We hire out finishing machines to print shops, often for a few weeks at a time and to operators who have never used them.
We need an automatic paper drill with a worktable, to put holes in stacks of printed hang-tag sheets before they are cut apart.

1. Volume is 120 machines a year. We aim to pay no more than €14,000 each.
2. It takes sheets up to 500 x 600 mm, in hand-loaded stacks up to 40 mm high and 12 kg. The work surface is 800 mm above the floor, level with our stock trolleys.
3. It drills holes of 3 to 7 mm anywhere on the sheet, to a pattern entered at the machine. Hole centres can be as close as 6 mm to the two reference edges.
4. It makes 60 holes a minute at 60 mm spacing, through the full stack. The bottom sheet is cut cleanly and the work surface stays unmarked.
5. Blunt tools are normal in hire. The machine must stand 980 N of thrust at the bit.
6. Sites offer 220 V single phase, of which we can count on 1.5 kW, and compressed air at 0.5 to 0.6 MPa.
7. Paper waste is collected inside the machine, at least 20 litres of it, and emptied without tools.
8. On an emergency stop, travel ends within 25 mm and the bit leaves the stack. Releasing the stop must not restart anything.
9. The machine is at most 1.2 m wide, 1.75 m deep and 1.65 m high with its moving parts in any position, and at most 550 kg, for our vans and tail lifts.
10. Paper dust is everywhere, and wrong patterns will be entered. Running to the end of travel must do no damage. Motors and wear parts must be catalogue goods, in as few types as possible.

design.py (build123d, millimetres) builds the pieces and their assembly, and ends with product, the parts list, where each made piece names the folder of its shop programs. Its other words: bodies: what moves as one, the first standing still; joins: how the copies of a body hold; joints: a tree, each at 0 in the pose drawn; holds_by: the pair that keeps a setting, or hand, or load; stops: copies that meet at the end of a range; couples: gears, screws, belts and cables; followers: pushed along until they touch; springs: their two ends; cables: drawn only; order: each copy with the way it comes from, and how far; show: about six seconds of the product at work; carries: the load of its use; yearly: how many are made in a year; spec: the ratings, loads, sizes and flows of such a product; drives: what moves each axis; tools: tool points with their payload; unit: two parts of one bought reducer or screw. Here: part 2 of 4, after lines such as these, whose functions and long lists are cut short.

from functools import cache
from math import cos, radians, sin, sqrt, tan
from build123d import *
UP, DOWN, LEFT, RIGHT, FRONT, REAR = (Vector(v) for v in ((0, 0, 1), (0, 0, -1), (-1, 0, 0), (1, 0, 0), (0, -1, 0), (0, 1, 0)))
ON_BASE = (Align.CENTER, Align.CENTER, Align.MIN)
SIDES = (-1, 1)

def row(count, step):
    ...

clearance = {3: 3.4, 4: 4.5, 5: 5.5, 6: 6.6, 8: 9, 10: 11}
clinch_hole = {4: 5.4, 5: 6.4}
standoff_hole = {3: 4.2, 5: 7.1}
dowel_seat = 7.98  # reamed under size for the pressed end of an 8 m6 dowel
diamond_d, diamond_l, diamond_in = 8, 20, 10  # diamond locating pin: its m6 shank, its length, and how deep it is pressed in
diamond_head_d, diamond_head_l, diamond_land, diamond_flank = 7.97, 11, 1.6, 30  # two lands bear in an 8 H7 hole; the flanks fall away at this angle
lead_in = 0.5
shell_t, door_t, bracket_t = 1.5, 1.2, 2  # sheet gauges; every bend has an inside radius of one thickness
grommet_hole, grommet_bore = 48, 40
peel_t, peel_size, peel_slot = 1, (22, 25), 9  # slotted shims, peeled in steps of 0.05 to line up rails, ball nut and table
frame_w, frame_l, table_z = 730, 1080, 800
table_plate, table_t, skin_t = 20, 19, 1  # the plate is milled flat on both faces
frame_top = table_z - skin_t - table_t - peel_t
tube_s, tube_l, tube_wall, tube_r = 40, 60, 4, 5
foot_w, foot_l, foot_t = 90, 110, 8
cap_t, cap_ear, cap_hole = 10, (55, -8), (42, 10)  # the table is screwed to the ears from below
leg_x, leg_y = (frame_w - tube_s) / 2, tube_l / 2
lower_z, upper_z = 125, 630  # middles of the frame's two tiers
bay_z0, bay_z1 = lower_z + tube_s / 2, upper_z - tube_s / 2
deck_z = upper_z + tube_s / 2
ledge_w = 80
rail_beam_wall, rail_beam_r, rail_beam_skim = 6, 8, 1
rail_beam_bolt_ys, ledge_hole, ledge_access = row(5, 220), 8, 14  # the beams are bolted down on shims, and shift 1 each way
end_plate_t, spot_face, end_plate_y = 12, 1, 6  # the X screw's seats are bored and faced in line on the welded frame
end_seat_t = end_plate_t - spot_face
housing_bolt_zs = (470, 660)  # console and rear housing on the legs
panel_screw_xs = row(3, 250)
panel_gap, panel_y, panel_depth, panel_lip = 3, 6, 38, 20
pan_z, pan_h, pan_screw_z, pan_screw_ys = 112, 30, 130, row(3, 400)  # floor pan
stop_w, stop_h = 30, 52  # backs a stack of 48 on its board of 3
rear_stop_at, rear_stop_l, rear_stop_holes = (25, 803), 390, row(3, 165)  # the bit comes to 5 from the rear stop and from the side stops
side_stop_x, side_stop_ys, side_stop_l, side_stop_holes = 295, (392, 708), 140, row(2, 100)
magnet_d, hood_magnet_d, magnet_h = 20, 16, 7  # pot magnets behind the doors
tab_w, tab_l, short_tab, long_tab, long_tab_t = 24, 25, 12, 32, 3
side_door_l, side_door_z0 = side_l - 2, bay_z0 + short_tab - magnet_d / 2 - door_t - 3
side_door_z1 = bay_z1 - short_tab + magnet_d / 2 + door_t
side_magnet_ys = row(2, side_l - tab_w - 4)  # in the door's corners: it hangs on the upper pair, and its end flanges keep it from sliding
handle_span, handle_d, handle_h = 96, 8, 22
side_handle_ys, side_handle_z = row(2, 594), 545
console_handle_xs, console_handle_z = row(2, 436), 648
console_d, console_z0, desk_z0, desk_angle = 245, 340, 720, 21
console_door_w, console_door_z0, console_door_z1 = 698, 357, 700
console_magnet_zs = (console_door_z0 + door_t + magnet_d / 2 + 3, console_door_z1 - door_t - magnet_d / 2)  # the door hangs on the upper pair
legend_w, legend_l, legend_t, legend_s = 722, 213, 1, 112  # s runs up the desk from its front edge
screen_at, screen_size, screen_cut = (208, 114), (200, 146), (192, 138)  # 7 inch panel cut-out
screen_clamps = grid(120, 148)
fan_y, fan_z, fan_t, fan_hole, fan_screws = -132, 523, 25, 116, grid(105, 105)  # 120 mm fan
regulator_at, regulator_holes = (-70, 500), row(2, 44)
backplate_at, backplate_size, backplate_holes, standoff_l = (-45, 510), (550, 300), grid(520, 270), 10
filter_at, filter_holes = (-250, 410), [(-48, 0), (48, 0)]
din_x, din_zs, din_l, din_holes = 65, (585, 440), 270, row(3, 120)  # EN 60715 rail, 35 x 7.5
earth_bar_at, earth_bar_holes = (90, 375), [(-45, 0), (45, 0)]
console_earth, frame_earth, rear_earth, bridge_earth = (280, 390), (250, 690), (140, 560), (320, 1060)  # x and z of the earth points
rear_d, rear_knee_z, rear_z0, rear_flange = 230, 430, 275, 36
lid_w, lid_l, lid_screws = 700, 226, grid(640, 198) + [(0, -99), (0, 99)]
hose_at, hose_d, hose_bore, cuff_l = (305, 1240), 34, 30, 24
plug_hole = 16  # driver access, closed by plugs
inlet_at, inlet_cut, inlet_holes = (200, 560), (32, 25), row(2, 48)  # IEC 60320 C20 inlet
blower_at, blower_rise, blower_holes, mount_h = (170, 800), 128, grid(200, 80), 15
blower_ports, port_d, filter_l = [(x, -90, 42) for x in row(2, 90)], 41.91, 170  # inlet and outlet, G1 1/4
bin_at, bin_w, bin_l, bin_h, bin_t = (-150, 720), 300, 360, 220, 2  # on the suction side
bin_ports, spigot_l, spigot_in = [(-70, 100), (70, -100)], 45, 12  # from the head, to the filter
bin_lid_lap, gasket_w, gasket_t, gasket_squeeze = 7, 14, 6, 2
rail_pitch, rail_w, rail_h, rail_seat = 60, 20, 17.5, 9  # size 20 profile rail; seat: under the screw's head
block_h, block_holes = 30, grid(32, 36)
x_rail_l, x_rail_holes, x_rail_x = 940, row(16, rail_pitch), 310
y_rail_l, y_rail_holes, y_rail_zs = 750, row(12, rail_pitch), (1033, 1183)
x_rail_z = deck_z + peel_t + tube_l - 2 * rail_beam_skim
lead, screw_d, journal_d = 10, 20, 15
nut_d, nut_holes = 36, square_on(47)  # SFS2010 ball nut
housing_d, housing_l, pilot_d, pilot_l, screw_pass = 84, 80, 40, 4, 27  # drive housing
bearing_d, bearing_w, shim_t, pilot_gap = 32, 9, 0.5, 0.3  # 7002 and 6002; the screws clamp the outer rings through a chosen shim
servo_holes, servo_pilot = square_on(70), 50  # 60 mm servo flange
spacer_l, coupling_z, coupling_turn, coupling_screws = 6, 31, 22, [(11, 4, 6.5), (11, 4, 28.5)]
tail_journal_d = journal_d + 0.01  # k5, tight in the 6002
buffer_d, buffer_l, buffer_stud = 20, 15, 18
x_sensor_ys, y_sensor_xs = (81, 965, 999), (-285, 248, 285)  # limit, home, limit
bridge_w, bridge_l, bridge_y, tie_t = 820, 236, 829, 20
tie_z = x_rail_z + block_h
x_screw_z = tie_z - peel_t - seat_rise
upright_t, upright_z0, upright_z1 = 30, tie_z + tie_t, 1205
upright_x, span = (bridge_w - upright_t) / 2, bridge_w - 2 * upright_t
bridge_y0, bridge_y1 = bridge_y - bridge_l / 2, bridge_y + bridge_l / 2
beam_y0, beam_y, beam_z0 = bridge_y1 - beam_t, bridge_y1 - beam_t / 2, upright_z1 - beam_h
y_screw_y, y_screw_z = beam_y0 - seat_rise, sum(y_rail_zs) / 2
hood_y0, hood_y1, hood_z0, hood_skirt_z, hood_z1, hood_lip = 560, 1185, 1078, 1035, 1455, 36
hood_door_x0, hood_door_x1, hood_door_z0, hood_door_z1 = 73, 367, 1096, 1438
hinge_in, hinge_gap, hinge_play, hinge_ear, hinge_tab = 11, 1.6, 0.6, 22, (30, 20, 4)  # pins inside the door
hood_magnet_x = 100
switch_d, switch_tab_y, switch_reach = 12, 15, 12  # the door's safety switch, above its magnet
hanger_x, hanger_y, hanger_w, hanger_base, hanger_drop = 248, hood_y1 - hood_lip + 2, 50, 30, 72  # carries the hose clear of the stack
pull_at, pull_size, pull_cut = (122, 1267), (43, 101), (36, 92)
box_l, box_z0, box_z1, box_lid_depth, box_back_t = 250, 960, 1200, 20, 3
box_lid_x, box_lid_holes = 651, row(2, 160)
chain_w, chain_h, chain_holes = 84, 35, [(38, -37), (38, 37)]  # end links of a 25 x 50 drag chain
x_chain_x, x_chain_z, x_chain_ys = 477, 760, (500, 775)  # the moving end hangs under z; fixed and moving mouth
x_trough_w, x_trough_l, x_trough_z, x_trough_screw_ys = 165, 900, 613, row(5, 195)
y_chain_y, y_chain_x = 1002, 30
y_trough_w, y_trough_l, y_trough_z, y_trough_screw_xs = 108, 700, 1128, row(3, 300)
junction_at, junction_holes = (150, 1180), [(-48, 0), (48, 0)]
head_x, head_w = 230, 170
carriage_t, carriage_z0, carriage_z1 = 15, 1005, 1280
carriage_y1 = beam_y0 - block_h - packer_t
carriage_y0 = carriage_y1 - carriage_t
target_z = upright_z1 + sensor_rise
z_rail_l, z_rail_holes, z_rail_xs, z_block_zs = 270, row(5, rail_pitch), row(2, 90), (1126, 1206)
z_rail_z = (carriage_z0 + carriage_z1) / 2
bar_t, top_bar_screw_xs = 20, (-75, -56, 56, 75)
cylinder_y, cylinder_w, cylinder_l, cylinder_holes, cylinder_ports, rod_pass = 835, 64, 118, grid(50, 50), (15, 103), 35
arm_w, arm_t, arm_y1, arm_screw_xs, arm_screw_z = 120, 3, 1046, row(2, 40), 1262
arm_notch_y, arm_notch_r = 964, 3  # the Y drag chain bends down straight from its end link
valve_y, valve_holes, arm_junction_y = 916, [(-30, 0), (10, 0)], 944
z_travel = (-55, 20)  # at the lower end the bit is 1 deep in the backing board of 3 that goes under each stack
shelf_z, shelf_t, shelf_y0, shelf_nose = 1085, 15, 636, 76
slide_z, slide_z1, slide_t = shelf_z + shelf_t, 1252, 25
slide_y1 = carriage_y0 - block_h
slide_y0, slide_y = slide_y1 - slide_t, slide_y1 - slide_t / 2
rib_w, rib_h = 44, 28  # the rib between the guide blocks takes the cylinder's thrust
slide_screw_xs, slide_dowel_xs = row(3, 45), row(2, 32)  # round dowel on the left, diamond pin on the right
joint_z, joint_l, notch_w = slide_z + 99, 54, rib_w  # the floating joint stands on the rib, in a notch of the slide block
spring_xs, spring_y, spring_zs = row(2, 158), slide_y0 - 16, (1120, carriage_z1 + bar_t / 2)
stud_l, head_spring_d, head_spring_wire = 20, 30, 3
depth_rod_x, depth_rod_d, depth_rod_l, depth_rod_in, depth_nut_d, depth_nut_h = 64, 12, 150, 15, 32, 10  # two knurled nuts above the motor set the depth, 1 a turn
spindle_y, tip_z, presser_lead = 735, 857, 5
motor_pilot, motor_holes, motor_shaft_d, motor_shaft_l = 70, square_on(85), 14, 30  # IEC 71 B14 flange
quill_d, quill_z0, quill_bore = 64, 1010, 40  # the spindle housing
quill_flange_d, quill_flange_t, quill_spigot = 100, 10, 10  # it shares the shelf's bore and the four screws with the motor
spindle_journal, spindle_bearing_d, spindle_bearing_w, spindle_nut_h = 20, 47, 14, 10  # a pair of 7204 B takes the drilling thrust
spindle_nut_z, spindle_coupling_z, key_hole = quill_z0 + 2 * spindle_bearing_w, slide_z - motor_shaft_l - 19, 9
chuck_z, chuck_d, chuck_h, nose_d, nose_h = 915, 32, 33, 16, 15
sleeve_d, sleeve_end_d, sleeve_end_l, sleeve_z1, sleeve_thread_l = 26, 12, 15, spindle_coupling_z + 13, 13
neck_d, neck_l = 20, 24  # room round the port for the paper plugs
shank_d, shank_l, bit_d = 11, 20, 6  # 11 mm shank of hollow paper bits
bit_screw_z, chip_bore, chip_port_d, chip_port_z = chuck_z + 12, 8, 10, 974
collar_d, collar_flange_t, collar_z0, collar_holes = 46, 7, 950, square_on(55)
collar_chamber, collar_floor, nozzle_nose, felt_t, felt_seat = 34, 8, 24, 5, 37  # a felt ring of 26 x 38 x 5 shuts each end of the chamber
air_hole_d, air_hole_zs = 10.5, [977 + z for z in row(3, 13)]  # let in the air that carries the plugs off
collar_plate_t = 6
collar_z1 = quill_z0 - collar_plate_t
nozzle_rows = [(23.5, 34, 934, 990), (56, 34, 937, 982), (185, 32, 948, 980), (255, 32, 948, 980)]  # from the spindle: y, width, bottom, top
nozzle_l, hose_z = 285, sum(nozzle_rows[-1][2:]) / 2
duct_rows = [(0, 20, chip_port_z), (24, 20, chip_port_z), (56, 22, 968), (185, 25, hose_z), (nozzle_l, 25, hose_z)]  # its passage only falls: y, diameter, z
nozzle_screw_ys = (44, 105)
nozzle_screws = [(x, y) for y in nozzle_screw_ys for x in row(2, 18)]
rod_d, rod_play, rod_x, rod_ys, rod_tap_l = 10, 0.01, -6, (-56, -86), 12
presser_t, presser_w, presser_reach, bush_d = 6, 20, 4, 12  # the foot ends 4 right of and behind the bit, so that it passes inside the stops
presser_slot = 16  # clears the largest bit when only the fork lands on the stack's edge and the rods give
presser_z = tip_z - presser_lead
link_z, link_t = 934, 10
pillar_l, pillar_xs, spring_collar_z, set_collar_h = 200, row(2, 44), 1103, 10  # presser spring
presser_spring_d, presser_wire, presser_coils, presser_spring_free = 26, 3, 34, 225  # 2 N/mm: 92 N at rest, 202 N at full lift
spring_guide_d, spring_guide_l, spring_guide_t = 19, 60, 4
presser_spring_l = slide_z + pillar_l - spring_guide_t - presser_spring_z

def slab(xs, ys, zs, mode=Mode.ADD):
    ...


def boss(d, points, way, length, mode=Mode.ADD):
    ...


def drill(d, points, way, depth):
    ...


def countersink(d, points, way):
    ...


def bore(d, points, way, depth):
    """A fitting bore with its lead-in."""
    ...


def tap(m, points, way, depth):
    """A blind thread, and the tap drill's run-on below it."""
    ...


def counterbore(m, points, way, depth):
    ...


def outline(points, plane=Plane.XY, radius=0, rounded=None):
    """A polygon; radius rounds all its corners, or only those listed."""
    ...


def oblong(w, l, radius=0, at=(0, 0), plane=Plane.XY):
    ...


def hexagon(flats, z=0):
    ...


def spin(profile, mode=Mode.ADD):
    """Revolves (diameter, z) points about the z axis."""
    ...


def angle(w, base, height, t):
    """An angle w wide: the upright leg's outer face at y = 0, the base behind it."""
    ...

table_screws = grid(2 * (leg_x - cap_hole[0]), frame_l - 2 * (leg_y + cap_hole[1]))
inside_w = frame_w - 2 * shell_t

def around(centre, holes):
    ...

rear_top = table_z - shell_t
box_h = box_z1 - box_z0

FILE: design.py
def make_chain_arm():
    """Lies upside down: the origin is on the carriage plate's upper rear edge."""
    with BuildPart() as arm:
        angle(arm_w, arm_y1 - carriage_y1, carriage_z1 - target_z - 11, arm_t)
        extrude(oblong(arm_w, 2 * (arm_y1 - arm_notch_y), arm_notch_r, (arm_w / 2, arm_y1 - carriage_y1)), arm_t, mode=Mode.SUBTRACT)
        drill(clearance[5], [(x, 0, carriage_z1 - arm_screw_z) for x in arm_screw_xs], REAR, arm_t)
        holes = around((0, valve_y), valve_holes) + around((0, arm_junction_y), junction_holes) + around((0, y_chain_y), chain_holes)
        drill(clinch_hole[4], [(-x, y - carriage_y1) for x, y in holes], UP, arm_t)
    return arm.part


# ---- Slide
slide_block_screws = [p for x in z_rail_xs for z in z_block_zs for p in around((x, z), block_holes)]


def make_slide_block():
    h, floor = slide_z1 - slide_z, joint_z - slide_z
    front, mid, rear = (y - cylinder_y for y in (slide_y0, slide_y, slide_y1))
    with BuildPart() as block:
        slab((-head_w / 2, head_w / 2), (front, rear), (0, h))
        extrude(oblong(notch_w, 2 * (h - floor), 8, (0, h), Plane.XZ), -front, both=True, mode=Mode.SUBTRACT)
        slab((-rib_w / 2, rib_w / 2), (rear, rear + rib_h), (0, floor))
        counterbore(5, [(x, front, z - slide_z) for x, z in slide_block_screws], REAR, slide_t)
        tap(16, [(0, 0, floor)], DOWN, 22)
        tap(depth_rod_d, [(depth_rod_x, mid, h)], DOWN, depth_rod_in + 2)
        tap(8, [(x, mid) for x in slide_screw_xs], UP, 22)
        bore(8, [(x, mid) for x in slide_dowel_xs], UP, 12)
        tap(6, [(x, front, spring_zs[0] - slide_z) for x in spring_xs], REAR, 13)
    return block.part


def make_motor_shelf():
    """The origin of the shelf and of all below it is on the spindle's axis."""
    back = slide_y - spindle_y
    right = [(shelf_nose / 2, shelf_y0 - spindle_y), (head_w / 2, -20), (head_w / 2, slide_y1 - 1 - spindle_y)]
    with BuildPart() as shelf:
        extrude(outline(right + [(-x, y) for x, y in right[::-1]]), shelf_t, dir=UP)
        bore(motor_pilot, [(0, 0, shelf_t)], DOWN, shelf_t)
        drill(clearance[6], motor_holes, UP, shelf_t)
        drill(clearance[8], [(x, back) for x in slide_screw_xs], UP, shelf_t)
        for x, depth in zip(slide_dowel_xs, (shelf_t, diamond_in)):  # the diamond pin stops on the floor of its seat
            bore(dowel_seat, [(x, back, shelf_t)], DOWN, depth)
        drill(6, [(rod_x + x, rod_ys[1]) for x in pillar_xs], UP, shelf_t)
        bore(bush_d, [(rod_x, rod_ys[1], shelf_t)], DOWN, shelf_t)
    return shelf.part


def make_spindle_housing():
    c, face, spigot = lead_in, shelf_z - quill_z0, motor_pilot - 0.03
    top, flange_z, seat_end = face + quill_spigot, face - quill_flange_t, 2 * spindle_bearing_w + shim_t
    x, _, z = coupling_screws[0]
    body = [(quill_d - 2 * c, 0), (quill_d, c), (quill_d, flange_z), (quill_flange_d, flange_z), (quill_flange_d, face), (spigot, face), (spigot, top - c), (spigot - 2 * c, top)]
    inside = [(quill_bore, top), (quill_bore, seat_end), (spindle_bearing_d, seat_end), (spindle_bearing_d, c), (spindle_bearing_d + 2 * c, 0)]
    with BuildPart() as housing:
        spin(body + inside)
        drill(clearance[6], [(*p, flange_z) for p in motor_holes], UP, quill_flange_t)
        tap(4, collar_holes, UP, 10)
        drill(key_hole, [(0, -x, spindle_coupling_z + z - quill_z0)], RIGHT, quill_d)  # reaches the coupling's lower screw
    return housing.part


def make_collar_plate():
    """Shuts the spindle's bearings in, guides the presser's rods and carries the nozzle."""
    front, rear = rod_ys[1] - 14, nozzle_screw_ys[1] + 10
    with BuildPart() as plate:
        with BuildSketch():
            Circle(quill_d / 2 + 1)
            with Locations((rod_x, front / 2)):
                RectangleRounded(28, -front, 5)
            with Locations((0, rear / 2)):
                RectangleRounded(34, rear, 5)
        extrude(amount=collar_plate_t)
        drill(collar_chamber, [(0, 0)], UP, collar_plate_t)
        drill(clearance[4], collar_holes + nozzle_screws, UP, collar_plate_t)
        bore(bush_d, [(rod_x, y, collar_plate_t) for y in rod_ys], DOWN, collar_plate_t)
    return plate.part


def make_chip_collar():
    h = collar_z1 - collar_z0
    outside = [(collar_d - 4, 0), (collar_d, 2), (collar_d, h - collar_flange_t), (quill_d, h - collar_flange_t), (quill_d, h)]
    inside = [(felt_seat, h), (felt_seat, h - felt_t), (collar_chamber, h - felt_t), (collar_chamber, collar_floor), (sleeve_d + 1, collar_floor), (sleeve_d + 1, felt_t), (felt_seat, felt_t), (felt_seat, 0)]
    with BuildPart() as collar:
        spin(outside + inside)
        drill(clearance[4], [(x, y, h) for x, y in collar_holes], DOWN, collar_flange_t)
        drill(nozzle_nose, [(0, 0, chip_port_z - collar_z0)], REAR, collar_d)
        drill(air_hole_d, [(0, 0, z - collar_z0) for z in air_hole_zs], RIGHT, collar_d)
    return collar.part


def make_felt_ring():
    """Drawn as its seat squeezes it, a millimetre under its free size, so that it wipes the sleeve."""
    with BuildPart() as ring:
        spin([(sleeve_d, 0), (felt_seat, 0), (felt_seat, felt_t), (sleeve_d, felt_t)])
    return ring.part


def make_chuck_sleeve():
    """The spindle: chuck, neck with the port, bearing shoulder, journal, M20 x 1 and the end for the coupling."""
    l, c, shoulder = sleeve_z1 - chuck_z, lead_in, quill_z0 - chuck_z
    a, b = (chip_port_z - chuck_z + z for z in row(2, neck_l))
    seat, end = spindle_journal + 0.01, l - sleeve_end_l  # k5
    chuck = [(0, 0), (nose_d, 0), (chuck_d, nose_h), (chuck_d, chuck_h), (sleeve_d, chuck_h)]
    neck = [(sleeve_d, a), (neck_d, a), (neck_d, b), (sleeve_d, b), (sleeve_d, shoulder)]
    journal = [(seat, shoulder), (seat, end - sleeve_thread_l - 1), (spindle_journal, end - sleeve_thread_l), (spindle_journal, end - c), (spindle_journal - 2 * c, end)]
    with BuildPart() as sleeve:
        spin(chuck + neck + journal + [(sleeve_end_d, end), (sleeve_end_d, l - c), (sleeve_end_d - 2 * c, l), (0, l)])
        bore(shank_d, [(0, 0)], UP, shank_l)
        drill(chip_bore, [(0, 0)], UP, chip_port_z - chuck_z)
        drill(chip_port_d, [(0, -chuck_d / 2, chip_port_z - chuck_z)], REAR, chuck_d)
        drill(5, [(0, 0, bit_screw_z - chuck_z)], LEFT, chuck_d)
    return sleeve.part


def oval(y, w, z0, z1):
    return oblong(w, z1 - z0, w / 2 - 0.5, (0, (z0 + z1) / 2 - chip_port_z), Plane.XZ.offset(-y))


def disc(y, d, z):
    with BuildSketch(Plane.XZ.offset(-y)) as sketch:
        with Locations((0, z - chip_port_z)):
            Circle(d / 2)
    return sketch.sketch


def make_nozzle():
    """The origin is where its nose's axis meets the spindle's."""
    first, last, top = nozzle_rows[0][0], nozzle_rows[-1][0], collar_z1 - chip_port_z
    with BuildPart() as nozzle:
        loft([oval(*r) for r in nozzle_rows], ruled=True)
        boss(nozzle_nose - 0.4, [(0, collar_chamber / 2, 0)], REAR, first - collar_chamber / 2)
        boss(hose_bore, [(0, last, hose_z - chip_port_z)], REAR, nozzle_l - last)
        for y in nozzle_screw_ys:
            extrude(oblong(30, 16, 4, (0, y), Plane.XY.offset(top)), -top - 10)
        loft([disc(*r) for r in duct_rows], ruled=True, mode=Mode.SUBTRACT)
        drill(5, [(x, y, top) for x, y in nozzle_screws], DOWN, 10)  # M4 heat-set inserts
    return nozzle.part


# ---- Presser
def make_presser_foot():
    """Its fork is open toward the corner of the stops."""
    front, left = rod_ys[1] - presser_w / 2, presser_reach - presser_w
    corners = [(presser_reach, presser_reach), (left, presser_reach), (left, front), (presser_reach, front)]
    with BuildPart() as foot:
        extrude(outline(corners, radius=presser_w / 2 - 2, rounded=corners[1:]), presser_t, dir=UP)
        with BuildSketch():
            SlotCenterPoint((presser_reach, presser_reach), (0, 0), presser_slot)
        extrude(amount=presser_t, mode=Mode.SUBTRACT)
        drill(clearance[4], [(rod_x, y) for y in rod_ys], UP, presser_t)
        countersink(9, [(rod_x, y) for y in rod_ys], UP)
    return foot.part


def make_presser_rod(top):
    d, l, c = rod_d - rod_play, top - presser_z - presser_t, lead_in
    with BuildPart() as rod:
        spin([(0, 0), (d, 0), (d, l - c), (d - 2 * c, l), (0, l)])
        tap(4, [(0, 0)], UP, rod_tap_l)
    return rod.part


def make_rod_link():
    with BuildPart() as link:
        with BuildSketch():
            with Locations((0, sum(rod_ys) / 2)):
                SlotCenterToCenter(rod_ys[0] - rod_ys[1], 2 * rod_d, rotation=90)
        extrude(amount=link_t)
        drill(rod_d, [(0, y) for y in rod_ys], UP, link_t)
        drill(4, [(0, y, link_t / 2) for y in rod_ys], RIGHT, rod_d)
    return link.part


def make_spring_seat():
    with BuildPart() as seat:
        extrude(oblong(2 * pillar_xs[1] + 20, presser_spring_d, 5), collar_plate_t)
        drill(rod_d + 1, [(0, 0)], UP, collar_plate_t)
        drill(clearance[6], [(x, 0) for x in pillar_xs], UP, collar_plate_t)
    return seat.part


def make_spring_guide():
    """One in each end of the presser's spring keeps it straight and off the rod."""
    d, l, t, hole = spring_guide_d, spring_guide_l, spring_guide_t, rod_d + 0.2
    with BuildPart() as guide:
        spin([(hole, 0), (presser_spring_d, 0), (presser_spring_d, t), (d, t), (d, l - 3), (d - 3, l), (hole, l)])
    return guide.part


def make_presser_spring():
    with BuildPart() as spring:
        boss(presser_spring_d, [(0, 0)], UP, presser_spring_l)
        drill(presser_spring_d - 2 * presser_wire, [(0, 0)], UP, presser_spring_l)
    return spring.part


# ---- Standard parts
cap_heads = {3: (5.5, 2.5), 4: (7, 3), 5: (8.5, 4), 6: (10, 5), 8: (13, 6), 10: (16, 8)}  # diameter, key
button_heads = {3: (5.7, 2), 4: (7.6, 2.5), 5: (9.5, 3), 6: (10.5, 4), 8: (14, 5)}
hexagons = {4: (7, 3.2, 2.2), 5: (8, 4.7, 2.7), 6: (10, 5.2, 3.2), 8: (13, 6.8, 4), 10: (16, 8.4, 5), 12: (18, 10.8, 6), 16: (24, 14.8, 8)}  # flats, nut, thin nut


@cache
def make_standard(name):
    """A fastener by its standard and size, such as ISO4762 M5x16."""
    kind, size = name.split()
    d, l = ([float(v) for v in size.lstrip("M").split("x")] + [0])[:2]
    with BuildPart() as part:
        if kind in ("ISO4762", "ISO7380", "ISO7045", "ISO10642", "ISO4017", "ISO4026"):
            spin([(0, 0), (d, 0), (d, 0.5 - l), (d - 1, -l), (0, -l)])
        if kind == "ISO4762":
            boss(cap_heads[d][0], [(0, 0)], UP, d)
            extrude(hexagon(cap_heads[d][1], d), -0.55 * d, mode=Mode.SUBTRACT)
        elif kind == "ISO7380":
            head, key = button_heads[d]
            spin([(0, 0), (head, 0), (head, 0.08 * d), (0.8 * head, 0.36 * d), (0.5 * head, 0.55 * d), (0, 0.55 * d)])
            extrude(hexagon(key, 0.55 * d), -0.35 * d, mode=Mode.SUBTRACT)
        elif kind == "ISO7045":
            spin([(0, 0), (2 * d, 0), (2 * d, 0.35 * d), (1.2 * d, 0.77 * d), (0, 0.77 * d)])
            for w, l in ((d, 1), (1, d)):
                extrude(oblong(w, l, plane=Plane.XY.offset(d)), -0.7 * d, mode=Mode.SUBTRACT)
        elif kind == "ISO10642":
            spin([(0, 0), (2.24 * d, 0), (0, -1.12 * d)])
            extrude(hexagon(button_heads[d][1]), -0.4 * d, mode=Mode.SUBTRACT)
        elif kind == "ISO4017":
            extrude(hexagon(hexagons[d][0]), 5.3)
        elif kind == "ISO4026":
            extrude(hexagon(d / 2), -0.5 * d, mode=Mode.SUBTRACT)
        elif kind in ("ISO4032", "ISO4035"):
            extrude(hexagon(hexagons[d][0]), hexagons[d][1 if kind == "ISO4032" else 2])
            drill(d, [(0, 0)], UP, d)
        elif kind == "ISO10511":
            flats, h, _ = hexagons[d]
            extrude(hexagon(flats), h)
            spin([(0, h), (0.94 * flats, h), (0.8 * flats, h + 1.8), (0, h + 1.8)])
            drill(d, [(0, 0)], UP, h + 1.8)
        elif kind == "STUD":
            spin([(0, 0), (d, 0), (d, l - 0.6), (d - 1.2, l), (0, l)])
        elif kind == "ISO2338":
            spin([(0, 0), (0.8 * d, 0), (d, 0.1 * d), (d, l - 0.1 * d), (0.8 * d, l), (0, l)])
        elif kind == "CLINCH":
            body = {4: 7.9, 5: 8.7}[d]
            spin([(d, -0.9), (clinch_hole[d], -0.9), (clinch_hole[d], 0), (body, 0), (body, 2), (d, 2)])
        elif kind == "STANDOFF":
            spin([(d, 0), (standoff_hole[d], 0), (standoff_hole[d], l), (d, l)])
        elif kind == "INSERT":
            spin([(d, 0), (d + 1, 0), (d + 1, -l), (d, -l)])
        elif kind in ("NYLON", "ISO7089"):
            spin([(6.4, 0), (12, 0), (12, 1.6), (6.4, 1.6)])
    return part.part


def make_diamond_pin():
    """The head bears along x and is relieved along y, where its round dowel stands, so the two go in although their distance scatters."""
    neck_z, c, tip = diamond_l - diamond_head_l, 0.1 * diamond_d, 0.2 * diamond_d
    land_x = sqrt(diamond_head_d ** 2 - diamond_land ** 2) / 2
    waist = diamond_land / 2 + land_x * tan(radians(diamond_flank))
    point = waist / tan(radians(diamond_flank))
    with BuildPart() as pin:
        spin([(0, 0), (diamond_d - 2 * c, 0), (diamond_d, c), (diamond_d, neck_z), (diamond_head_d, neck_z),
              (diamond_head_d, diamond_l - tip), (diamond_head_d - 2 * c, diamond_l), (0, diamond_l)])
        with BuildSketch(Plane.XY.offset(neck_z)):
            Circle(diamond_d)
            Polygon((point, 0), (0, waist), (-point, 0), (0, -waist), mode=Mode.SUBTRACT)
        extrude(amount=diamond_head_l, mode=Mode.SUBTRACT)
    return pin.part


@cache
def make_ring(inside, outside, width):
    """A bearing's ring, a bushing or a round nut."""
    with BuildPart() as ring:
        spin([(inside, 0), (outside, 0), (outside, width), (inside, width)])
        chamfer(ring.edges().filter_by(GeomType.CIRCLE), 0.3)
    return ring.part


@cache
def make_tube(inside, outside, length):
    """A shim, or a flush rivet nut as set. The nut's bulge behind the wall isn't drawn"""
    with BuildPart() as tube:
        spin([(inside, 0), (outside, 0), (outside, -length), (inside, -length)])
    return tube.part


@cache
def make_slotted_shim(t):
    with BuildPart() as shim:
        extrude(oblong(*peel_size, 2), t)
        with BuildSketch():
            SlotCenterPoint((0, peel_size[1] / 2), (0, 0), peel_slot)
        extrude(amount=t, mode=Mode.SUBTRACT)
    return shim.part


# ---- Bought units: guides and drives
def rail_section(play=0):
    right = [(rail_w / 2 + play, 0), (rail_w / 2 + play, 5), (7.5 + play, 7.5), (7.5 + play, 11), (rail_w / 2 + play, 13.5), (rail_w / 2 + play, 16 + play), (8.5 + play, rail_h + play)]
    return outline(right + [(-x, z) for x, z in right[::-1]], Plane.XZ)


@cache
def make_rail(length, count):
    holes = [(0, y, rail_h) for y in row(count, rail_pitch)]
    with BuildPart() as rail:
        extrude(rail_section(), length / 2, both=True)
        drill(6, holes, DOWN, rail_h)
        drill(9.5, holes, DOWN, rail_h - rail_seat)
    return rail.part


@cache
def make_guide_block():
    with BuildPart() as block:
        slab((-22, 22), (-25.25, 25.25), (4.6, block_h))
        slab((-21, 21), (-38.75, 38.75), (4.6, block_h - 2))  # end caps and wipers
        boss(6, [(0, 38.75, 23)], REAR, 8)  # grease nipple
        extrude(rail_section(0.03), 40, both=True, mode=Mode.SUBTRACT)
        drill(5, [(x, y, block_h) for x, y in block_holes], DOWN, 6)
    return block.part


def make_ball_screw(length):
    """Length between the shoulders. The ball track isn't drawn"""
    a, b = -pilot_l, -pilot_l - length
    with BuildPart() as screw:
        spin([(0, 44), (11, 44), (12, 43.5), (12, 30), (journal_d, 30), (journal_d, a), (screw_d, a), (screw_d, b), (tail_journal_d, b), (tail_journal_d, b - 9.5), (journal_d - 1, b - 10), (0, b - 10)])
    return screw.part


@cache
def make_ball_nut():
    with BuildPart() as nut:
        spin([(screw_d + 0.1, -10), (58, -10), (58, 0), (nut_d - 0.03, 0), (nut_d - 0.03, 46.5), (nut_d - 1, 47), (screw_d + 0.1, 47)])
        slab((-30, 30), (-22, 22), (-10, 47), Mode.INTERSECT)
        drill(clearance[6], nut_holes + [(x, 0) for x in row(2, 47)], DOWN, 10)
    return nut.part


@cache
def make_coupling():
    with BuildPart() as coupling:
        spin([(12, 0), (32, 0), (32, 13), (26, 13), (26, 22), (32, 22), (32, 35), (14, 35), (14, 17), (12, 17)])
        slab((0, 16), (-0.5, 0.5), (0, 35), Mode.SUBTRACT)
        drill(6, coupling_screws, REAR, 12)
        drill(clearance[3], coupling_screws, FRONT, 4)
        drill(3, coupling_screws, FRONT, 16)
    return coupling.part


@cache
def make_servo():
    with BuildPart() as servo:
        extrude(oblong(60, 60, 4), 110)
        for x, y in servo_holes:
            slab((x * 0.79, x * 1.3), (y * 0.79, y * 1.3), (7, 110), Mode.SUBTRACT)
        boss(servo_pilot - 0.02, [(0, 0)], DOWN, 3)
        drill(clearance[5], servo_holes, UP, 7)
        slab((-10, 10), (30, 42), (52, 74))  # power plug
        slab((-9, 9), (30, 40), (86, 106))  # encoder plug
        drill(14.1, [(0, 0, -3)], UP, 93)
    return servo.part


@cache
def make_servo_shaft():
    with BuildPart() as shaft:
        spin([(0, -30), (13, -30), (14, -29.5), (14, 89.9), (0, 89.9)])
    return shaft.part


@cache
def make_buffer():
    with BuildPart() as buffer:
        spin([(0, -buffer_stud), (6, -buffer_stud), (6, 0), (buffer_d, 0), (buffer_d, buffer_l - 3), (buffer_d - 4, buffer_l), (0, buffer_l)])
    return buffer.part


@cache
def make_sensor():
    """The sensing face is at z = 0."""
    with BuildPart() as sensor:
        spin([(0, 0), (8, 0), (8, -40), (6, -40), (6, -45), (0, -45)])
    return sensor.part


def make_door_switch():
    """The sensing face is at z = 0; the lead plugs in at the other end."""
    with BuildPart() as switch:
        spin([(0, 0), (switch_d, 0), (switch_d, -45), (10, -45), (10, -60), (0, -60)])
    return switch.part


@cache
def make_chain_end():
    """The chain leaves its mouth at x = 0 toward -x."""
    with BuildPart() as link:
        extrude(oblong(50, chain_h, 8, (25, chain_h / 2), Plane.XZ), 31, both=True)
        slab((26, 50), (-chain_w / 2, chain_w / 2), (0, 4))
        slab((0, 50), (-26, 26), (4, chain_h - 4), Mode.SUBTRACT)
        slab((22, 50), (-26, 26), (4, chain_h), Mode.SUBTRACT)
        drill(clearance[4], chain_holes, UP, 4)
    return link.part


@cache
def make_junction():
    with BuildPart() as box:
        extrude(oblong(110, 26, 3), 4)
        extrude(oblong(84, 26, 3), 14)
        boss(9, [(x, 0, 14) for x in row(5, 16)], UP, 5)  # M8 sockets
        drill(clearance[4], junction_holes, UP, 4)
    return box.part


# ---- Bought units: head
def make_cylinder():
    """Compact cylinder, 50 bore, 80 stroke, with G1/4 ports on the left and switch grooves at the rear."""
    with BuildPart() as cylinder:
        extrude(oblong(cylinder_w, cylinder_w, 6), cylinder_l)
        boss(rod_pass - 0.05, [(0, 0)], DOWN, 3)
        drill(20.1, [(0, 0, -3)], UP, 21)
        drill(50, [(0, 0, 18)], UP, 95)
        drill(clearance[6], cylinder_holes, UP, cylinder_l)
        drill(13.16, [(-cylinder_w / 2, 0, z) for z in cylinder_ports], RIGHT, 6.5)
        drill(4.1, [(x, cylinder_w / 2 - 1.5) for x in row(2, 16)], UP, cylinder_l)
    return cylinder.part


def make_piston_rod():
    """The origin is at the rod's shoulder."""
    top = carriage_z1 + bar_t + 113 - z_travel[1] - (joint_z + joint_l + 8)
    with BuildPart() as rod:
        spin([(0, -24), (16, -24), (16, 0), (20, 0), (20, top - 15), (49.9, top - 15), (49.9, top), (0, top)])
    return rod.part


def make_floating_joint():
    with BuildPart() as joint:
        spin([(0, -18), (16, -18), (16, 0), (32, 0), (32, 32), (0, 32)])
        extrude(hexagon(24, 32), joint_l - 32)
        drill(16, [(0, 0, joint_l)], DOWN, 19)
    return joint.part


@cache
def make_flow_valve():
    with BuildPart() as valve:
        spin([(0, -6), (13.16, -6), (13.16, 0), (17, 0), (17, 20), (9, 20), (9, 30), (0, 30)])
        boss(11, [(0, 0, 12)], RIGHT, 22)
    return valve.part


@cache
def make_cylinder_switch():
    with BuildPart() as switch:
        boss(4.1, [(0, 0)], UP, 24)
        slab((-6, 0), (-1.3, 1.3), (0, 24))
    return switch.part


def make_solenoid_valve():
    with BuildPart() as valve:
        slab((-42, 22), (-11, 11), (0, 30))
        slab((-76, -42), (-10, 10), (3, 46))  # coil and plug
        boss(14, [(22, 0, 15)], RIGHT, 18)
        boss(12, [(x, 0, 30) for x in (-18, -2)], UP, 14)
        drill(clearance[4], valve_holes, UP, 30)
    return valve.part


@cache
def make_head_spring():
    """The origin is on the lower stud's axis; each hook hangs on an 8 mm shoulder."""
    l, wire, mean = spring_zs[1] - spring_zs[0], head_spring_wire, head_spring_d - head_spring_wire
    eye = (mean - wire) / 2 - 4
    coil = eye + mean / 2 - 0.1
    with BuildPart() as spring:
        spin([(mean - wire, coil), (mean + wire, coil), (mean + wire, l - coil), (mean - wire, l - coil)])
        with Locations(*[Plane(origin=(0, 0, z), z_dir=REAR) for z in (eye, l - eye)]):
            Torus(mean / 2, wire / 2)
        for z in (coil, l - coil):
            boss(wire + 0.4, [(-mean / 2, 0, z)], RIGHT, mean)
    return spring.part


@cache
def make_shoulder_screw():
    with BuildPart() as screw:
        spin([(0, -stud_l - 11), (6, -stud_l - 11), (6, -stud_l), (8, -stud_l), (8, 0), (13, 0), (13, 5.5), (0, 5.5)])
        extrude(hexagon(4, 5.5), -3, mode=Mode.SUBTRACT)
    return screw.part


def make_depth_rod():
    with BuildPart() as rod:
        boss(depth_rod_d, [(0, 0)], UP, depth_rod_l)
        chamfer(rod.edges().filter_by(GeomType.CIRCLE), lead_in)
    return rod.part


def make_knurled_nut():
    with BuildPart() as nut:
        boss(depth_nut_d, [(0, 0)], UP, depth_nut_h)
        with PolarLocations(depth_nut_d / 2, 20):
            Cylinder(1, depth_nut_h, align=ON_BASE, mode=Mode.SUBTRACT)
        drill(depth_rod_d, [(0, 0)], UP, depth_nut_h)
    return nut.part


@cache
def make_hex_post(length):
    with BuildPart() as post:
        extrude(hexagon(10), length)
        boss(6, [(0, 0)], DOWN, 10)
        drill(6, [(0, 0, length)], DOWN, 14)
    return post.part


def make_spindle_motor():
    with BuildPart() as motor:
        spin([(0, -2.5), (motor_pilot - 0.03, -2.5), (motor_pilot - 0.03, 0), (105, 0), (105, 14), (92, 14), (92, 22), (112, 26), (112, 140), (130, 140), (130, 200), (110, 215), (0, 215)])
        with Locations((0, 0, 84)):
            with PolarLocations(59, 24):
                Box(12, 3, 112)  # cooling fins
        slab((-95, -50), (-32, 32), (35, 105))  # terminal box
        boss(18, [(-80, 0, 105)], UP, 14)
        drill(6, motor_holes, UP, 13)
        drill(15.1, [(0, 0, -2.5)], UP, 192.5)
        with Locations((0, 0, 215)):
            with PolarLocations(32, 12):
                Box(30, 6, 6, mode=Mode.SUBTRACT)  # air inlet
    return motor.part


def make_motor_shaft():
    with BuildPart() as shaft:
        spin([(0, -motor_shaft_l), (motor_shaft_d - 1, -motor_shaft_l), (motor_shaft_d, 0.5 - motor_shaft_l), (motor_shaft_d, 0), (15, 0), (15, 189.9), (0, 189.9)])
    return shaft.part


def make_hollow_bit():
    """The origin is at the cutting edge; the bore widens behind it, so that the plugs clear."""
    l = chuck_z - tip_z
    with BuildPart() as bit:
        spin([(bit_d - 1.2, 0), (bit_d - 1, 0), (bit_d, 3), (bit_d, l), (shank_d - 0.02, l), (shank_d - 0.02, l + shank_l), (7, l + shank_l), (5, l), (5, 6), (bit_d - 1.2, 4)])
        slab((-6, -5), (-4, 4), (l + 6, l + 18), Mode.SUBTRACT)  # flat for the set screw
    return bit.part


@cache
def make_rod_bush():
    with BuildPart() as bush:
        spin([(rod_d + 0.05, -6), (bush_d + 0.04, -6), (bush_d + 0.04, 0), (18, 0), (18, 1), (rod_d + 0.05, 1)])
    return bush.part


@cache
def make_set_collar():
    with BuildPart() as collar:
        spin([(rod_d, 0), (20, 0), (20, set_collar_h), (rod_d, set_collar_h)])
        drill(5, [(0, 0, set_collar_h / 2)], FRONT, 10)
    return collar.part


# ---- Bought units: fittings
@cache
def make_handle():
    x = handle_span / 2
    with BuildPart() as handle:
        with BuildLine(Plane.XZ):
            FilletPolyline((-x, 0), (-x, handle_h - handle_d / 2), (x, handle_h - handle_d / 2), (x, 0), radius=8)
        with BuildSketch():
            with Locations((-x, 0)):
                Circle(handle_d / 2)
        sweep()
        drill(4, [(s * x, 0) for s in SIDES], UP, 9)
    return handle.part


def make_flush_pull():
    (w, h), (cut_w, cut_h) = pull_size, pull_cut
    with BuildPart() as pull:
        extrude(oblong(w, h, 2), 2.5)
        extrude(oblong(cut_w - 0.4, cut_h - 0.4, 1), -14)
        for s in SIDES:
            slab((-w / 2, w / 2), (s * (h / 2 - 7), s * (h / 2 - 2)), (0, 3.5))  # end caps
            extrude(outline([(s * (cut_w / 2 - 1), -door_t), (s * (cut_w / 2 + 0.5), -door_t), (s * (cut_w / 2 - 1), -7)], Plane.XZ), 15, both=True)  # snap barbs
        slab((-12, 15), (8 - h / 2, h / 2 - 8), (-12, 0), Mode.SUBTRACT)
        slab((-12, 0), (8 - h / 2, h / 2 - 8), (0, 2.5), Mode.SUBTRACT)  # the fingers go in behind the lip
    return pull.part

@cache
def make_pot_magnet(d):
    with BuildPart() as magnet:
        spin([(0, -8), (4, -8), (4, 0), (d, 0), (d, magnet_h - door_t), (d - 2 * door_t, magnet_h), (0, magnet_h)])
    return magnet.part


@cache
def make_grommet(inside=grommet_bore, hole=grommet_hole):
    with BuildPart() as grommet:
        spin([(inside, 2), (hole + 5, 2), (hole + 5, 0), (hole, 0), (hole, -shell_t), (hole + 1.5, -shell_t), (hole - 1, -shell_t - 2), (inside, -shell_t - 2)])
    return grommet.part


@cache
def make_hose_cuff():
    """The hose's end under its worm-drive clip; the origin is at the spigot's mouth."""
    with BuildPart() as cuff:
        boss(hose_d, [(0, 0)], DOWN, cuff_l)
        boss(hose_d + 1.6, [(0, 0, -8)], DOWN, 9)
        boss(9, [(hose_d / 2 + 3, -10, -12.5)], REAR, 22)
        drill(hose_bore, [(0, 0)], DOWN, cuff_l)
    return cuff.part


@cache
def make_plug():
    with BuildPart() as plug:
        spin([(0, 1.2), (plug_hole + 1, 1.2), (plug_hole + 3, 0), (plug_hole, 0), (plug_hole, -shell_t), (plug_hole + 0.8, -shell_t), (plug_hole - 1, -6), (plug_hole - 2.5, -6), (plug_hole - 2.5, 0), (0, 0)])
    return plug.part


def make_blower():
    """Side channel blower; the origin is under its foot, and both silencers look to the front."""
    inlet = blower_ports[0]
    with BuildPart() as blower:
        slab((-115, 115), (-55, 55), (0, 4))
        slab((-60, 60), (-50, 50), (4, inlet[2]))
        boss(64, blower_ports, REAR, 150)  # silencers
        boss(120, [(0, -90, blower_rise)], REAR, 150)  # motor
        boss(244, [(0, 60, blower_rise)], REAR, 70)  # side channel
        boss(24, [(inlet[0], -70, inlet[2])], LEFT, 60)  # relief valve
        slab((-30, 30), (-60, 10), (blower_rise + 50, blower_rise + 90))  # terminal box
        drill(226, [(0, 66, blower_rise)], REAR, 58)
        drill(36, blower_ports, REAR, 170)
        drill(port_d, blower_ports, REAR, 18)
        drill(clearance[6], blower_holes, UP, 4)
    return blower.part


def make_suction_filter():
    """The cartridge comes out under the clip-on cover; it isn't drawn"""
    outside = [(port_d, -15), (port_d, 0), (50, 0), (50, 10), (100, 14), (100, 120), (106, 120), (106, 130), (hose_bore, 140), (hose_bore, filter_l)]
    with BuildPart() as can:
        spin(outside + [(hose_bore - 4, filter_l), (hose_bore - 4, 137), (96, 128), (96, 17), (36, 13), (36, -15)])
    return can.part


def make_bin_gasket():
    w, l = (v + 2 * bin_lid_lap - 4 * bin_t for v in (bin_w, bin_l))
    with BuildPart() as gasket:
        extrude(oblong(w, l), gasket_t)
        extrude(oblong(w - 2 * gasket_w, l - 2 * gasket_w), gasket_t, mode=Mode.SUBTRACT)
    return gasket.part


@cache
def make_rubber_mount():
    with BuildPart() as mount:
        spin([(0, -12), (6, -12), (6, 0), (20, 0), (20, mount_h), (6, mount_h), (6, mount_h + 12), (0, mount_h + 12)])
    return mount.part


def make_regulator():
    """Filter-regulator with shut-off valve, gauge and pressure switch; z points away from the wall, y up."""
    with BuildPart() as unit:
        slab((-29, 29), (-8, 8), (0, 2))
        slab((-20, 20), (-60, -8), (0, 44))
        boss(30, [(0, -8, 26)], REAR, 42)  # knob
        boss(34, [(0, -60, 24)], FRONT, 62)  # bowl
        boss(36, [(0, -34, 44)], UP, 14)  # gauge
        slab((-52, -20), (-52, -16), (6, 42))  # shuts the air off and vents the machine
        boss(24, [(-36, -16, 24)], REAR, 7)
        boss(14, [(-68, -34, 24)], RIGHT, 106)  # inlet and outlet
        slab((20, 34), (-66, -38), (12, 36))  # pressure switch
        drill(clearance[5], [(x, 0) for x in regulator_holes], UP, 2)
    return unit.part


# ---- Bought units: electrics. z points out of the panel, y up
def make_fan():
    with BuildPart() as fan:
        extrude(oblong(120, 120, 6), fan_t)
        drill(fan_hole, [(0, 0)], UP, fan_t)
        boss(46, [(0, 0, 2)], UP, fan_t - 2)
        with Locations((0, 0, fan_t - 1.5)):
            Box(118, 5, 3, rotation=(0, 0, 45))
            Box(118, 5, 3, rotation=(0, 0, -45))
        with Locations((0, 0, 11)):
            with PolarLocations(37, 7):
                Box(34, 30, 1.5, rotation=(30, 0, 0))
        drill(clearance[4], fan_screws, UP, fan_t)
    return fan.part


def make_fan_guard():
    wire, rise, reach = 1.6, 5, fan_screws[-1][0] * sqrt(2)
    with BuildPart() as guard:
        for turn in (45, 135, 225, 315):
            spoke = [(0, rise - wire), (60, rise - wire), (66, 0), (reach, 0), (reach, wire), (66.5, wire), (60.5, rise), (0, rise)]
            extrude(outline(spoke, Plane.XZ.rotated((0, 0, turn))), wire, both=True)
        boss(9, fan_screws, UP, wire)
        drill(clearance[4], fan_screws, UP, wire)
        with Locations((0, 0, rise + 0.4)):
            for radius in range(10, 59, 8):
                Torus(radius, wire / 2)
    return guard.part


def make_touch_screen():
    with BuildPart() as screen:
        extrude(oblong(*screen_size, 4), 6)
        chamfer(screen.edges().group_by(Axis.Z)[-1], 2)
        extrude(oblong(176, 116, 2, (0, 3), Plane.XY.offset(6)), -1, mode=Mode.SUBTRACT)
        extrude(oblong(155, 88, 0, (0, 6), Plane.XY.offset(6)), -2, mode=Mode.SUBTRACT)
        extrude(oblong(screen_cut[0] - 1, screen_cut[1] - 1, 2), -30)
        for x, y in screen_clamps:
            slab((x - 5, x + 5), (y * 0.86, y), (-14, -10), Mode.SUBTRACT)
        slab((-40, 10), (-20, 0), (-38, -30))  # supply and data plugs
    return screen.part


@cache
def make_screen_clamp():
    with BuildPart() as clamp:
        slab((-5, 5), (-5.4, 5), (-16, -8))
        slab((-4.9, 4.9), (-9.5, 0), (-14, -10.1))
        drill(4, [(0, 0, -8)], DOWN, 8)
    return clamp.part


@cache
def make_button(kind):
    """A 22 mm control with its contact block."""
    with BuildPart() as button:
        spin([(0, -48), (20, -48), (20, -20), (22, -20), (22, 0), (29, 0), (29, 8), (27, 11), (0, 11)])
        if kind == "stop":
            spin([(0, 11), (22, 11), (22, 19), (40, 21), (40, 27), (30, 32), (0, 34)])
        elif kind == "selector":
            boss(24, [(0, 0, 11)], UP, 4)
            extrude(oblong(8, 28, 3, plane=Plane.XY.offset(11)), 16)
        else:
            spin([(0, 11), (23, 11), (23, 14), (20, 15), (0, 15)])
    return button.part


@cache
def make_jog_button():
    with BuildPart() as button:
        spin([(0, -22), (10, -22), (10, -14), (12, -14), (12, 0), (15, 0), (14, 3), (9, 3), (9, 7), (6, 9), (0, 9)])
    return button.part


@cache
def make_drive(w, h, d):
    """A servo drive or inverter, with its heat sink, display and terminal plugs."""
    with BuildPart() as drive:
        slab((-w / 2, w / 2), (-h / 2, h / 2), (0, d - 10))
        slab((-12, 12), (-h / 2 - 12, h / 2 + 12), (0, 3))
        for x in row(int(w // 8), 8):
            slab((x - 2, x + 2), (-h / 2, h / 2), (6, 36), Mode.SUBTRACT)
        slab((4 - w / 2, w / 2 - 4), (h / 2 - 26, h / 2 - 8), (d - 10, d - 8))
        slab((-20, -4), (10 - h / 2, 30), (d - 10, d))  # power and motor
        slab((4, 20), (10 - h / 2, 30), (d - 10, d))  # command and feedback
        drill(clearance[4], [(0, s * (h / 2 + 6)) for s in SIDES], UP, 3)
    return drive.part


def make_mains_filter():
    with BuildPart() as unit:
        extrude(oblong(108, 24, 4), 3)
        extrude(oblong(84, 52, 3), 36)
        drill(clearance[4], filter_holes, UP, 3)
    return unit.part


@cache
def make_din_rail():
    right = [(12.5, 1), (12.5, 7.5), (17.5, 7.5), (17.5, 6.5), (13.5, 6.5), (13.5, 0)]
    with BuildPart() as rail:
        extrude(outline(right + [(-y, z) for y, z in right[::-1]], Plane.YZ), din_l / 2, both=True)
        drill(clearance[4], [(x, 0) for x in din_holes], UP, 1)
    return rail.part


@cache
def make_din_unit(w, h, d, poles):
    """Switchgear that snaps on a 35 mm rail, with a row of terminals on each shoulder."""
    with BuildPart() as unit:
        slab((-w / 2, w / 2), (-h / 2, h / 2), (0, d - 16))
        slab((-w / 2, w / 2), (16 - h / 2, h / 2 - 16), (0, d))
        for s in SIDES:
            extrude(outline([(s * 17.55, 0), (s * 17.55, -1), (s * 17, -1), (s * 18, -3.5), (s * 19.5, -3.5), (s * 19.5, 0)], Plane.YZ), w / 2 - 2, both=True)
            drill(4, [(x, s * (h / 2 - 8), d - 16) for x in row(poles, w / poles)], DOWN, 2)
    return unit.part


def make_earth_bar():
    with BuildPart() as bar:
        slab((-52, 52), (-5, 5), (0, 3))
        slab((-38, 38), (-5, 5), (0, 10))
        boss(5.5, [(x, 0, 10) for x in row(8, 9)], UP, 3)
        drill(clearance[4], earth_bar_holes, UP, 3)
    return bar.part


def make_toothed_washer():
    with BuildPart() as washer:
        boss(10, [(0, 0)], UP, 0.6)
        drill(5.3, [(0, 0)], UP, 0.6)
        with PolarLocations(4.6, 10):
            Box(2, 1, 2, mode=Mode.SUBTRACT)
    return washer.part


def make_mains_inlet():
    with BuildPart() as inlet:
        extrude(oblong(60, 32, 4), 3)
        extrude(oblong(inlet_cut[0] - 0.6, inlet_cut[1] - 0.6, 2), -24)
        extrude(oblong(27, 20, 2, plane=Plane.XY.offset(3)), -20, mode=Mode.SUBTRACT)
        for x, y in ((-6.5, -4), (6.5, -4), (0, 4)):
            slab((x - 2.4, x + 2.4), (y - 1, y + 1), (-17, -3))
        drill(clearance[4], [(x, 0) for x in inlet_holes], UP, 3)
    return inlet.part


# ---- Where each copy sits
def aim(point, way, x_dir=None):
    return Location(Plane(origin=point, z_dir=way, x_dir=x_dir))


def on_wall(point, way):
    """z along way, y up."""
    return aim(point, way, UP.cross(way))


def over(places, points, z=0, way=UP):
    """The same pattern on each of several places."""
    return [place * aim((*p[:2], z if len(p) < 3 else p[2]), way) for place in places for p in points]


def both_ends(places):
    """And again, turned half round the middle of the frame."""
    return places + [Pos(0, frame_l, 0) * Rot(0, 0, 180) * p for p in places]


def tab_place(point, behind, up):
    return aim(point, up, behind.cross(up))


middle = [Pos(0, frame_l / 2, 0)]
bridge = [Pos(0, bridge_y, 0)]
head = [Pos(head_x, cylinder_y, 0)]
spindle = [Pos(head_x, spindle_y, 0)]
rods = [Pos(head_x + rod_x, spindle_y, 0)]
console = Pos(0, 0, console_z0)
desk = [Pos(0, -console_d, desk_z0) * Rot(desk_angle, 0, 0)]
plate_face = [on_wall((0, -standoff_l - bracket_t, 0), FRONT)]
x_drive = [on_wall((0, frame_l - end_plate_y, x_screw_z), REAR)]
x_tail = [on_wall((0, end_plate_y, x_screw_z), FRONT)]
y_drive = [on_wall((bridge_w / 2, y_screw_y, y_screw_z), RIGHT)]
drives = x_drive + y_drive
seats = [on_wall((0, bridge_y, x_screw_z), REAR), aim((head_x, y_screw_y, y_screw_z), RIGHT, UP)]
tails = [aim((0, end_plate_y + end_seat_t, x_screw_z), FRONT), aim((-span / 2, y_screw_y, y_screw_z), LEFT)]
legs = both_ends([Pos(s * leg_x, leg_y, foot_t) for s in SIDES])
crosses = both_ends([Pos(0, leg_y, lower_z), Pos(0, leg_y, upper_z) * Rot(0, 180, 0)])
lower_tubes = both_ends([Pos(-leg_x, frame_l / 2, lower_z)])
rail_beams = both_ends([Pos(x_rail_x, frame_l / 2, x_rail_z + rail_beam_skim - tube_l / 2)])
rail_beam_bolts = [Pos(s * x_rail_x, frame_l / 2 + y, deck_z) for s in SIDES for y in rail_beam_bolt_ys]
panel_screws = over(crosses, [(x, 0) for x in panel_screw_xs], tube_s / 2)
pan_screws = [tube * on_wall((tube_s / 2, y, pan_screw_z - lower_z), RIGHT) for tube in lower_tubes for y in pan_screw_ys]
panels = both_ends([on_wall((0, panel_y, (bay_z0 + bay_z1) / 2), REAR)])
side_tabs = both_ends([tab_place((-frame_w / 2, frame_l / 2 + y, z), RIGHT, up) for y in side_magnet_ys for z, up in ((bay_z0, UP), (bay_z1, DOWN))])
long_tabs = [tab_place((s * inside_w / 2, door_t + magnet_h - console_d, z), REAR, LEFT * s) for s in SIDES for z in console_magnet_zs]
long_tabs += [tab_place((hood_magnet_x, hood_y0 + door_t + magnet_h, hood_z0 + shell_t), REAR, UP)]
side_door_x = -frame_w / 2 - magnet_h - door_t
handles = both_ends([on_wall((side_door_x, frame_l / 2 + y, side_handle_z), LEFT) for y in side_handle_ys])
handles += [on_wall((x, -console_d, console_handle_z), FRONT) for x in console_handle_xs]
bin_z = pan_z + bracket_t
tabs = [(side_tabs, short_tab, bracket_t), (long_tabs, long_tab, long_tab_t)]
magnet_seats = [p for places, height, _ in tabs for p in over(places, [(0, 0, height)], way=FRONT)]
switch_tab = [tab_place((hood_magnet_x, hood_y0 + switch_tab_y, hood_z1 - shell_t), REAR, DOWN)]
hanger = [tab_place((hanger_x, hanger_y, hood_skirt_z), REAR, DOWN)]
gasket_z = bin_z + bin_h - gasket_squeeze
bin_lid_z = gasket_z + gasket_t + bin_t
bin_spigots = [Pos(*p, bin_lid_z + spigot_l - spigot_in) for p in around(bin_at, bin_ports)]
bin_handles = [on_wall((bin_at[0] + s * bin_w / 2, bin_at[1], bin_z + bin_h - 60), RIGHT * s) for s in SIDES] + [Pos(*bin_at, bin_lid_z)]
blower = [Pos(*blower_at, bin_z + mount_h)]
suction_filter = over(blower, blower_ports[:1], way=FRONT)
x_rails = [Pos(s * x_rail_x, frame_l / 2, x_rail_z) for s in SIDES]
y_rails = [aim((0, beam_y0, z), FRONT, DOWN) for z in y_rail_zs]
z_rails = [on_wall((head_x + x, carriage_y0, z_rail_z), FRONT) for x in z_rail_xs]
sensor_brackets = [aim((x_rail_x - tube_s / 2, y, x_rail_z), LEFT, REAR) for y in x_sensor_ys] + [Pos(x, beam_y0, upright_z1) for x in y_sensor_xs]
chain_ends = [aim((x_chain_x, x_chain_ys[0], x_trough_z + bracket_t), UP, FRONT), aim((x_chain_x, x_chain_ys[1], x_chain_z), DOWN, FRONT),
              Pos(y_chain_x, y_chain_y, y_trough_z + bracket_t), Pos(head_x, y_chain_y, carriage_z1)]
junctions = [on_wall((junction_at[0], bridge_y1, junction_at[1]), REAR), Pos(head_x, arm_junction_y, carriage_z1)]
valve = [Pos(head_x, valve_y, carriage_z1)]
cylinder = [head[0] * Pos(0, 0, carriage_z1 + bar_t)]
depth_rod = [Pos(head_x + depth_rod_x, slide_y, 0)]
set_collars = over(rods, [(0, rod_ys[1], quill_z0 + 1), (0, rod_ys[1], spring_collar_z)])
couplings = [d * Pos(0, 0, coupling_z) * Rot(0, 0, coupling_turn) for d in drives] + [spindle[0] * Pos(0, 0, spindle_coupling_z) * Rot(0, 0, -90)]
hood = Pos(0, hood_y0, hood_z1)
hinge_at = (hood_door_x1 - hinge_in, hood_y0 + hinge_in)
hinge_tabs = [Pos(*hinge_at, hood_door_z0 - hinge_gap - hinge_tab[2]), Pos(*hinge_at, hood_door_z1 + hinge_gap + hinge_play + hinge_tab[2]) * Rot(0, 180, 0)]
side_box = Pos(bridge_w / 2, bridge_y0, box_z0)
box_lid_screws = [aim((box_lid_x, bridge_y + y, box_z0), DOWN) for y in box_lid_holes] + [aim((box_lid_x, bridge_y1, box_z0 + box_h / 2 + z), REAR) for z in box_lid_holes]
rear_lid = [Pos(0, frame_l + lid_l / 2, rear_top)]
inlet = [on_wall((inlet_at[0], frame_l + rear_d, inlet_at[1]), REAR)]
regulator = [on_wall((frame_w / 2, *regulator_at), RIGHT)]
fan = [on_wall((-inside_w / 2, fan_y, fan_z), RIGHT)]
leg_buffers = over(legs, [(0, tube_l / 2, tie_z + tie_t / 2 - foot_t)], way=REAR)
earth_screws = [aim((console_earth[0], -shell_t, console_earth[1]), FRONT), aim((frame_earth[0], end_plate_y + end_seat_t, frame_earth[1]), REAR),
                aim((bridge_earth[0], bridge_y1, bridge_earth[1]), REAR)]
earth_stud = [aim((rear_earth[0], frame_l + rear_d, rear_earth[1]), FRONT)]
nozzle_end = (head_x, spindle_y + nozzle_l, hose_z)
screen = [desk[0] * Pos(*screen_at, legend_t)]
din_units = {"PLC": (5, 0, (130, 90, 75, 16)), "Power supply": (105, 0, (40, 90, 100, 4)), "Stop relay": (145, 0, (23, 90, 100, 3)), "Signal terminals": (179, 0, (36, 90, 60, 7)),
             "Breaker": (-35, 1, (36, 82, 70, 2)), "Main contactor": (15, 1, (45, 77, 85, 5)), "Blower contactor": (65, 1, (36, 70, 65, 4)), "Terminal row": (140, 1, (74, 60, 42, 12))}  # x, rail, sizes


def plain(places, z, way=UP):
    return over(places, [(0, 0)], z, way)


def shifted(places, z):
    return [p * Pos(0, 0, z) for p in places]


at = {
    "Foot": both_ends([Pos(s * (frame_w - foot_w) / 2, foot_l / 2, 0) for s in SIDES]),
    "Leg": legs,
    "Leg cap": both_ends([Pos(-leg_x, leg_y, frame_top - cap_t), Pos(leg_x, leg_y, frame_top) * Rot(0, 180, 0)]),
    "Housing rivet nut": over(legs, [(0, -tube_l / 2, z - foot_t) for z in housing_bolt_zs], way=FRONT),
    "Buffer rivet nut": leg_buffers,
    "Cross tube": crosses,
    "Lower tube": lower_tubes,
    "Fork strip": [Pos(s * leg_x, frame_l / 2, lower_z - tube_s / 2) for s in SIDES],
    "Fork label": [on_wall((s * frame_w / 2, frame_l / 2, lower_z), RIGHT * s) for s in SIDES],
    "Warning label": [on_wall((0, 0, lower_z), FRONT), on_wall((0, frame_l, lower_z), REAR)],
    "Left ledge tube": [Pos((ledge_w - frame_w) / 2, frame_l / 2, upper_z)],
    "Right ledge tube": [Pos((frame_w - ledge_w) / 2, frame_l / 2, upper_z)],
    "Rail beam": rail_beams,
    "Rail shim": [p * Rot(0, 0, 90 if p.position.X > 0 else -90) for p in rail_beam_bolts],
    "Front plate": x_tail,
    "Rear plate": x_drive,
    "Short magnet tab": side_tabs,
    "Long magnet tab": long_tabs,
    "Pot magnet": magnet_seats[:-1],
    "Hood magnet": magnet_seats[-1:],
    "Table shim": over(middle, table_screws, frame_top),
    "Table": shifted(middle, table_z - skin_t),
    "Table skin": shifted(middle, table_z - skin_t),
    "Rear stop": [Pos(*rear_stop_at, table_z + stop_h)],
    "Side stop": [Pos(side_stop_x, y, table_z + stop_h) * Rot(0, 0, 90) for y in side_stop_ys],
    "Front panel": panels[:1],
    "Rear panel": panels[1:],
    "Floor pan": shifted(middle, pan_z),
    "Tray shim": [p * Rot(0, 0, 180) for p in panel_screws + pan_screws],
    "Side door": both_ends([on_wall((side_door_x, frame_l / 2, (side_door_z0 + side_door_z1) / 2), RIGHT)]),
    "Console door": [on_wall((0, -console_d, (console_door_z0 + console_door_z1) / 2), REAR)],
    "Handle": handles + bin_handles,
    "Console wrapper": [console],
    "Console left wall": [Pos(-inside_w / 2, 0, 0) * console],
    "Console right wall": [Pos(inside_w / 2, 0, 0) * console],
    "Console back": [console],
    "Legend plate": desk,
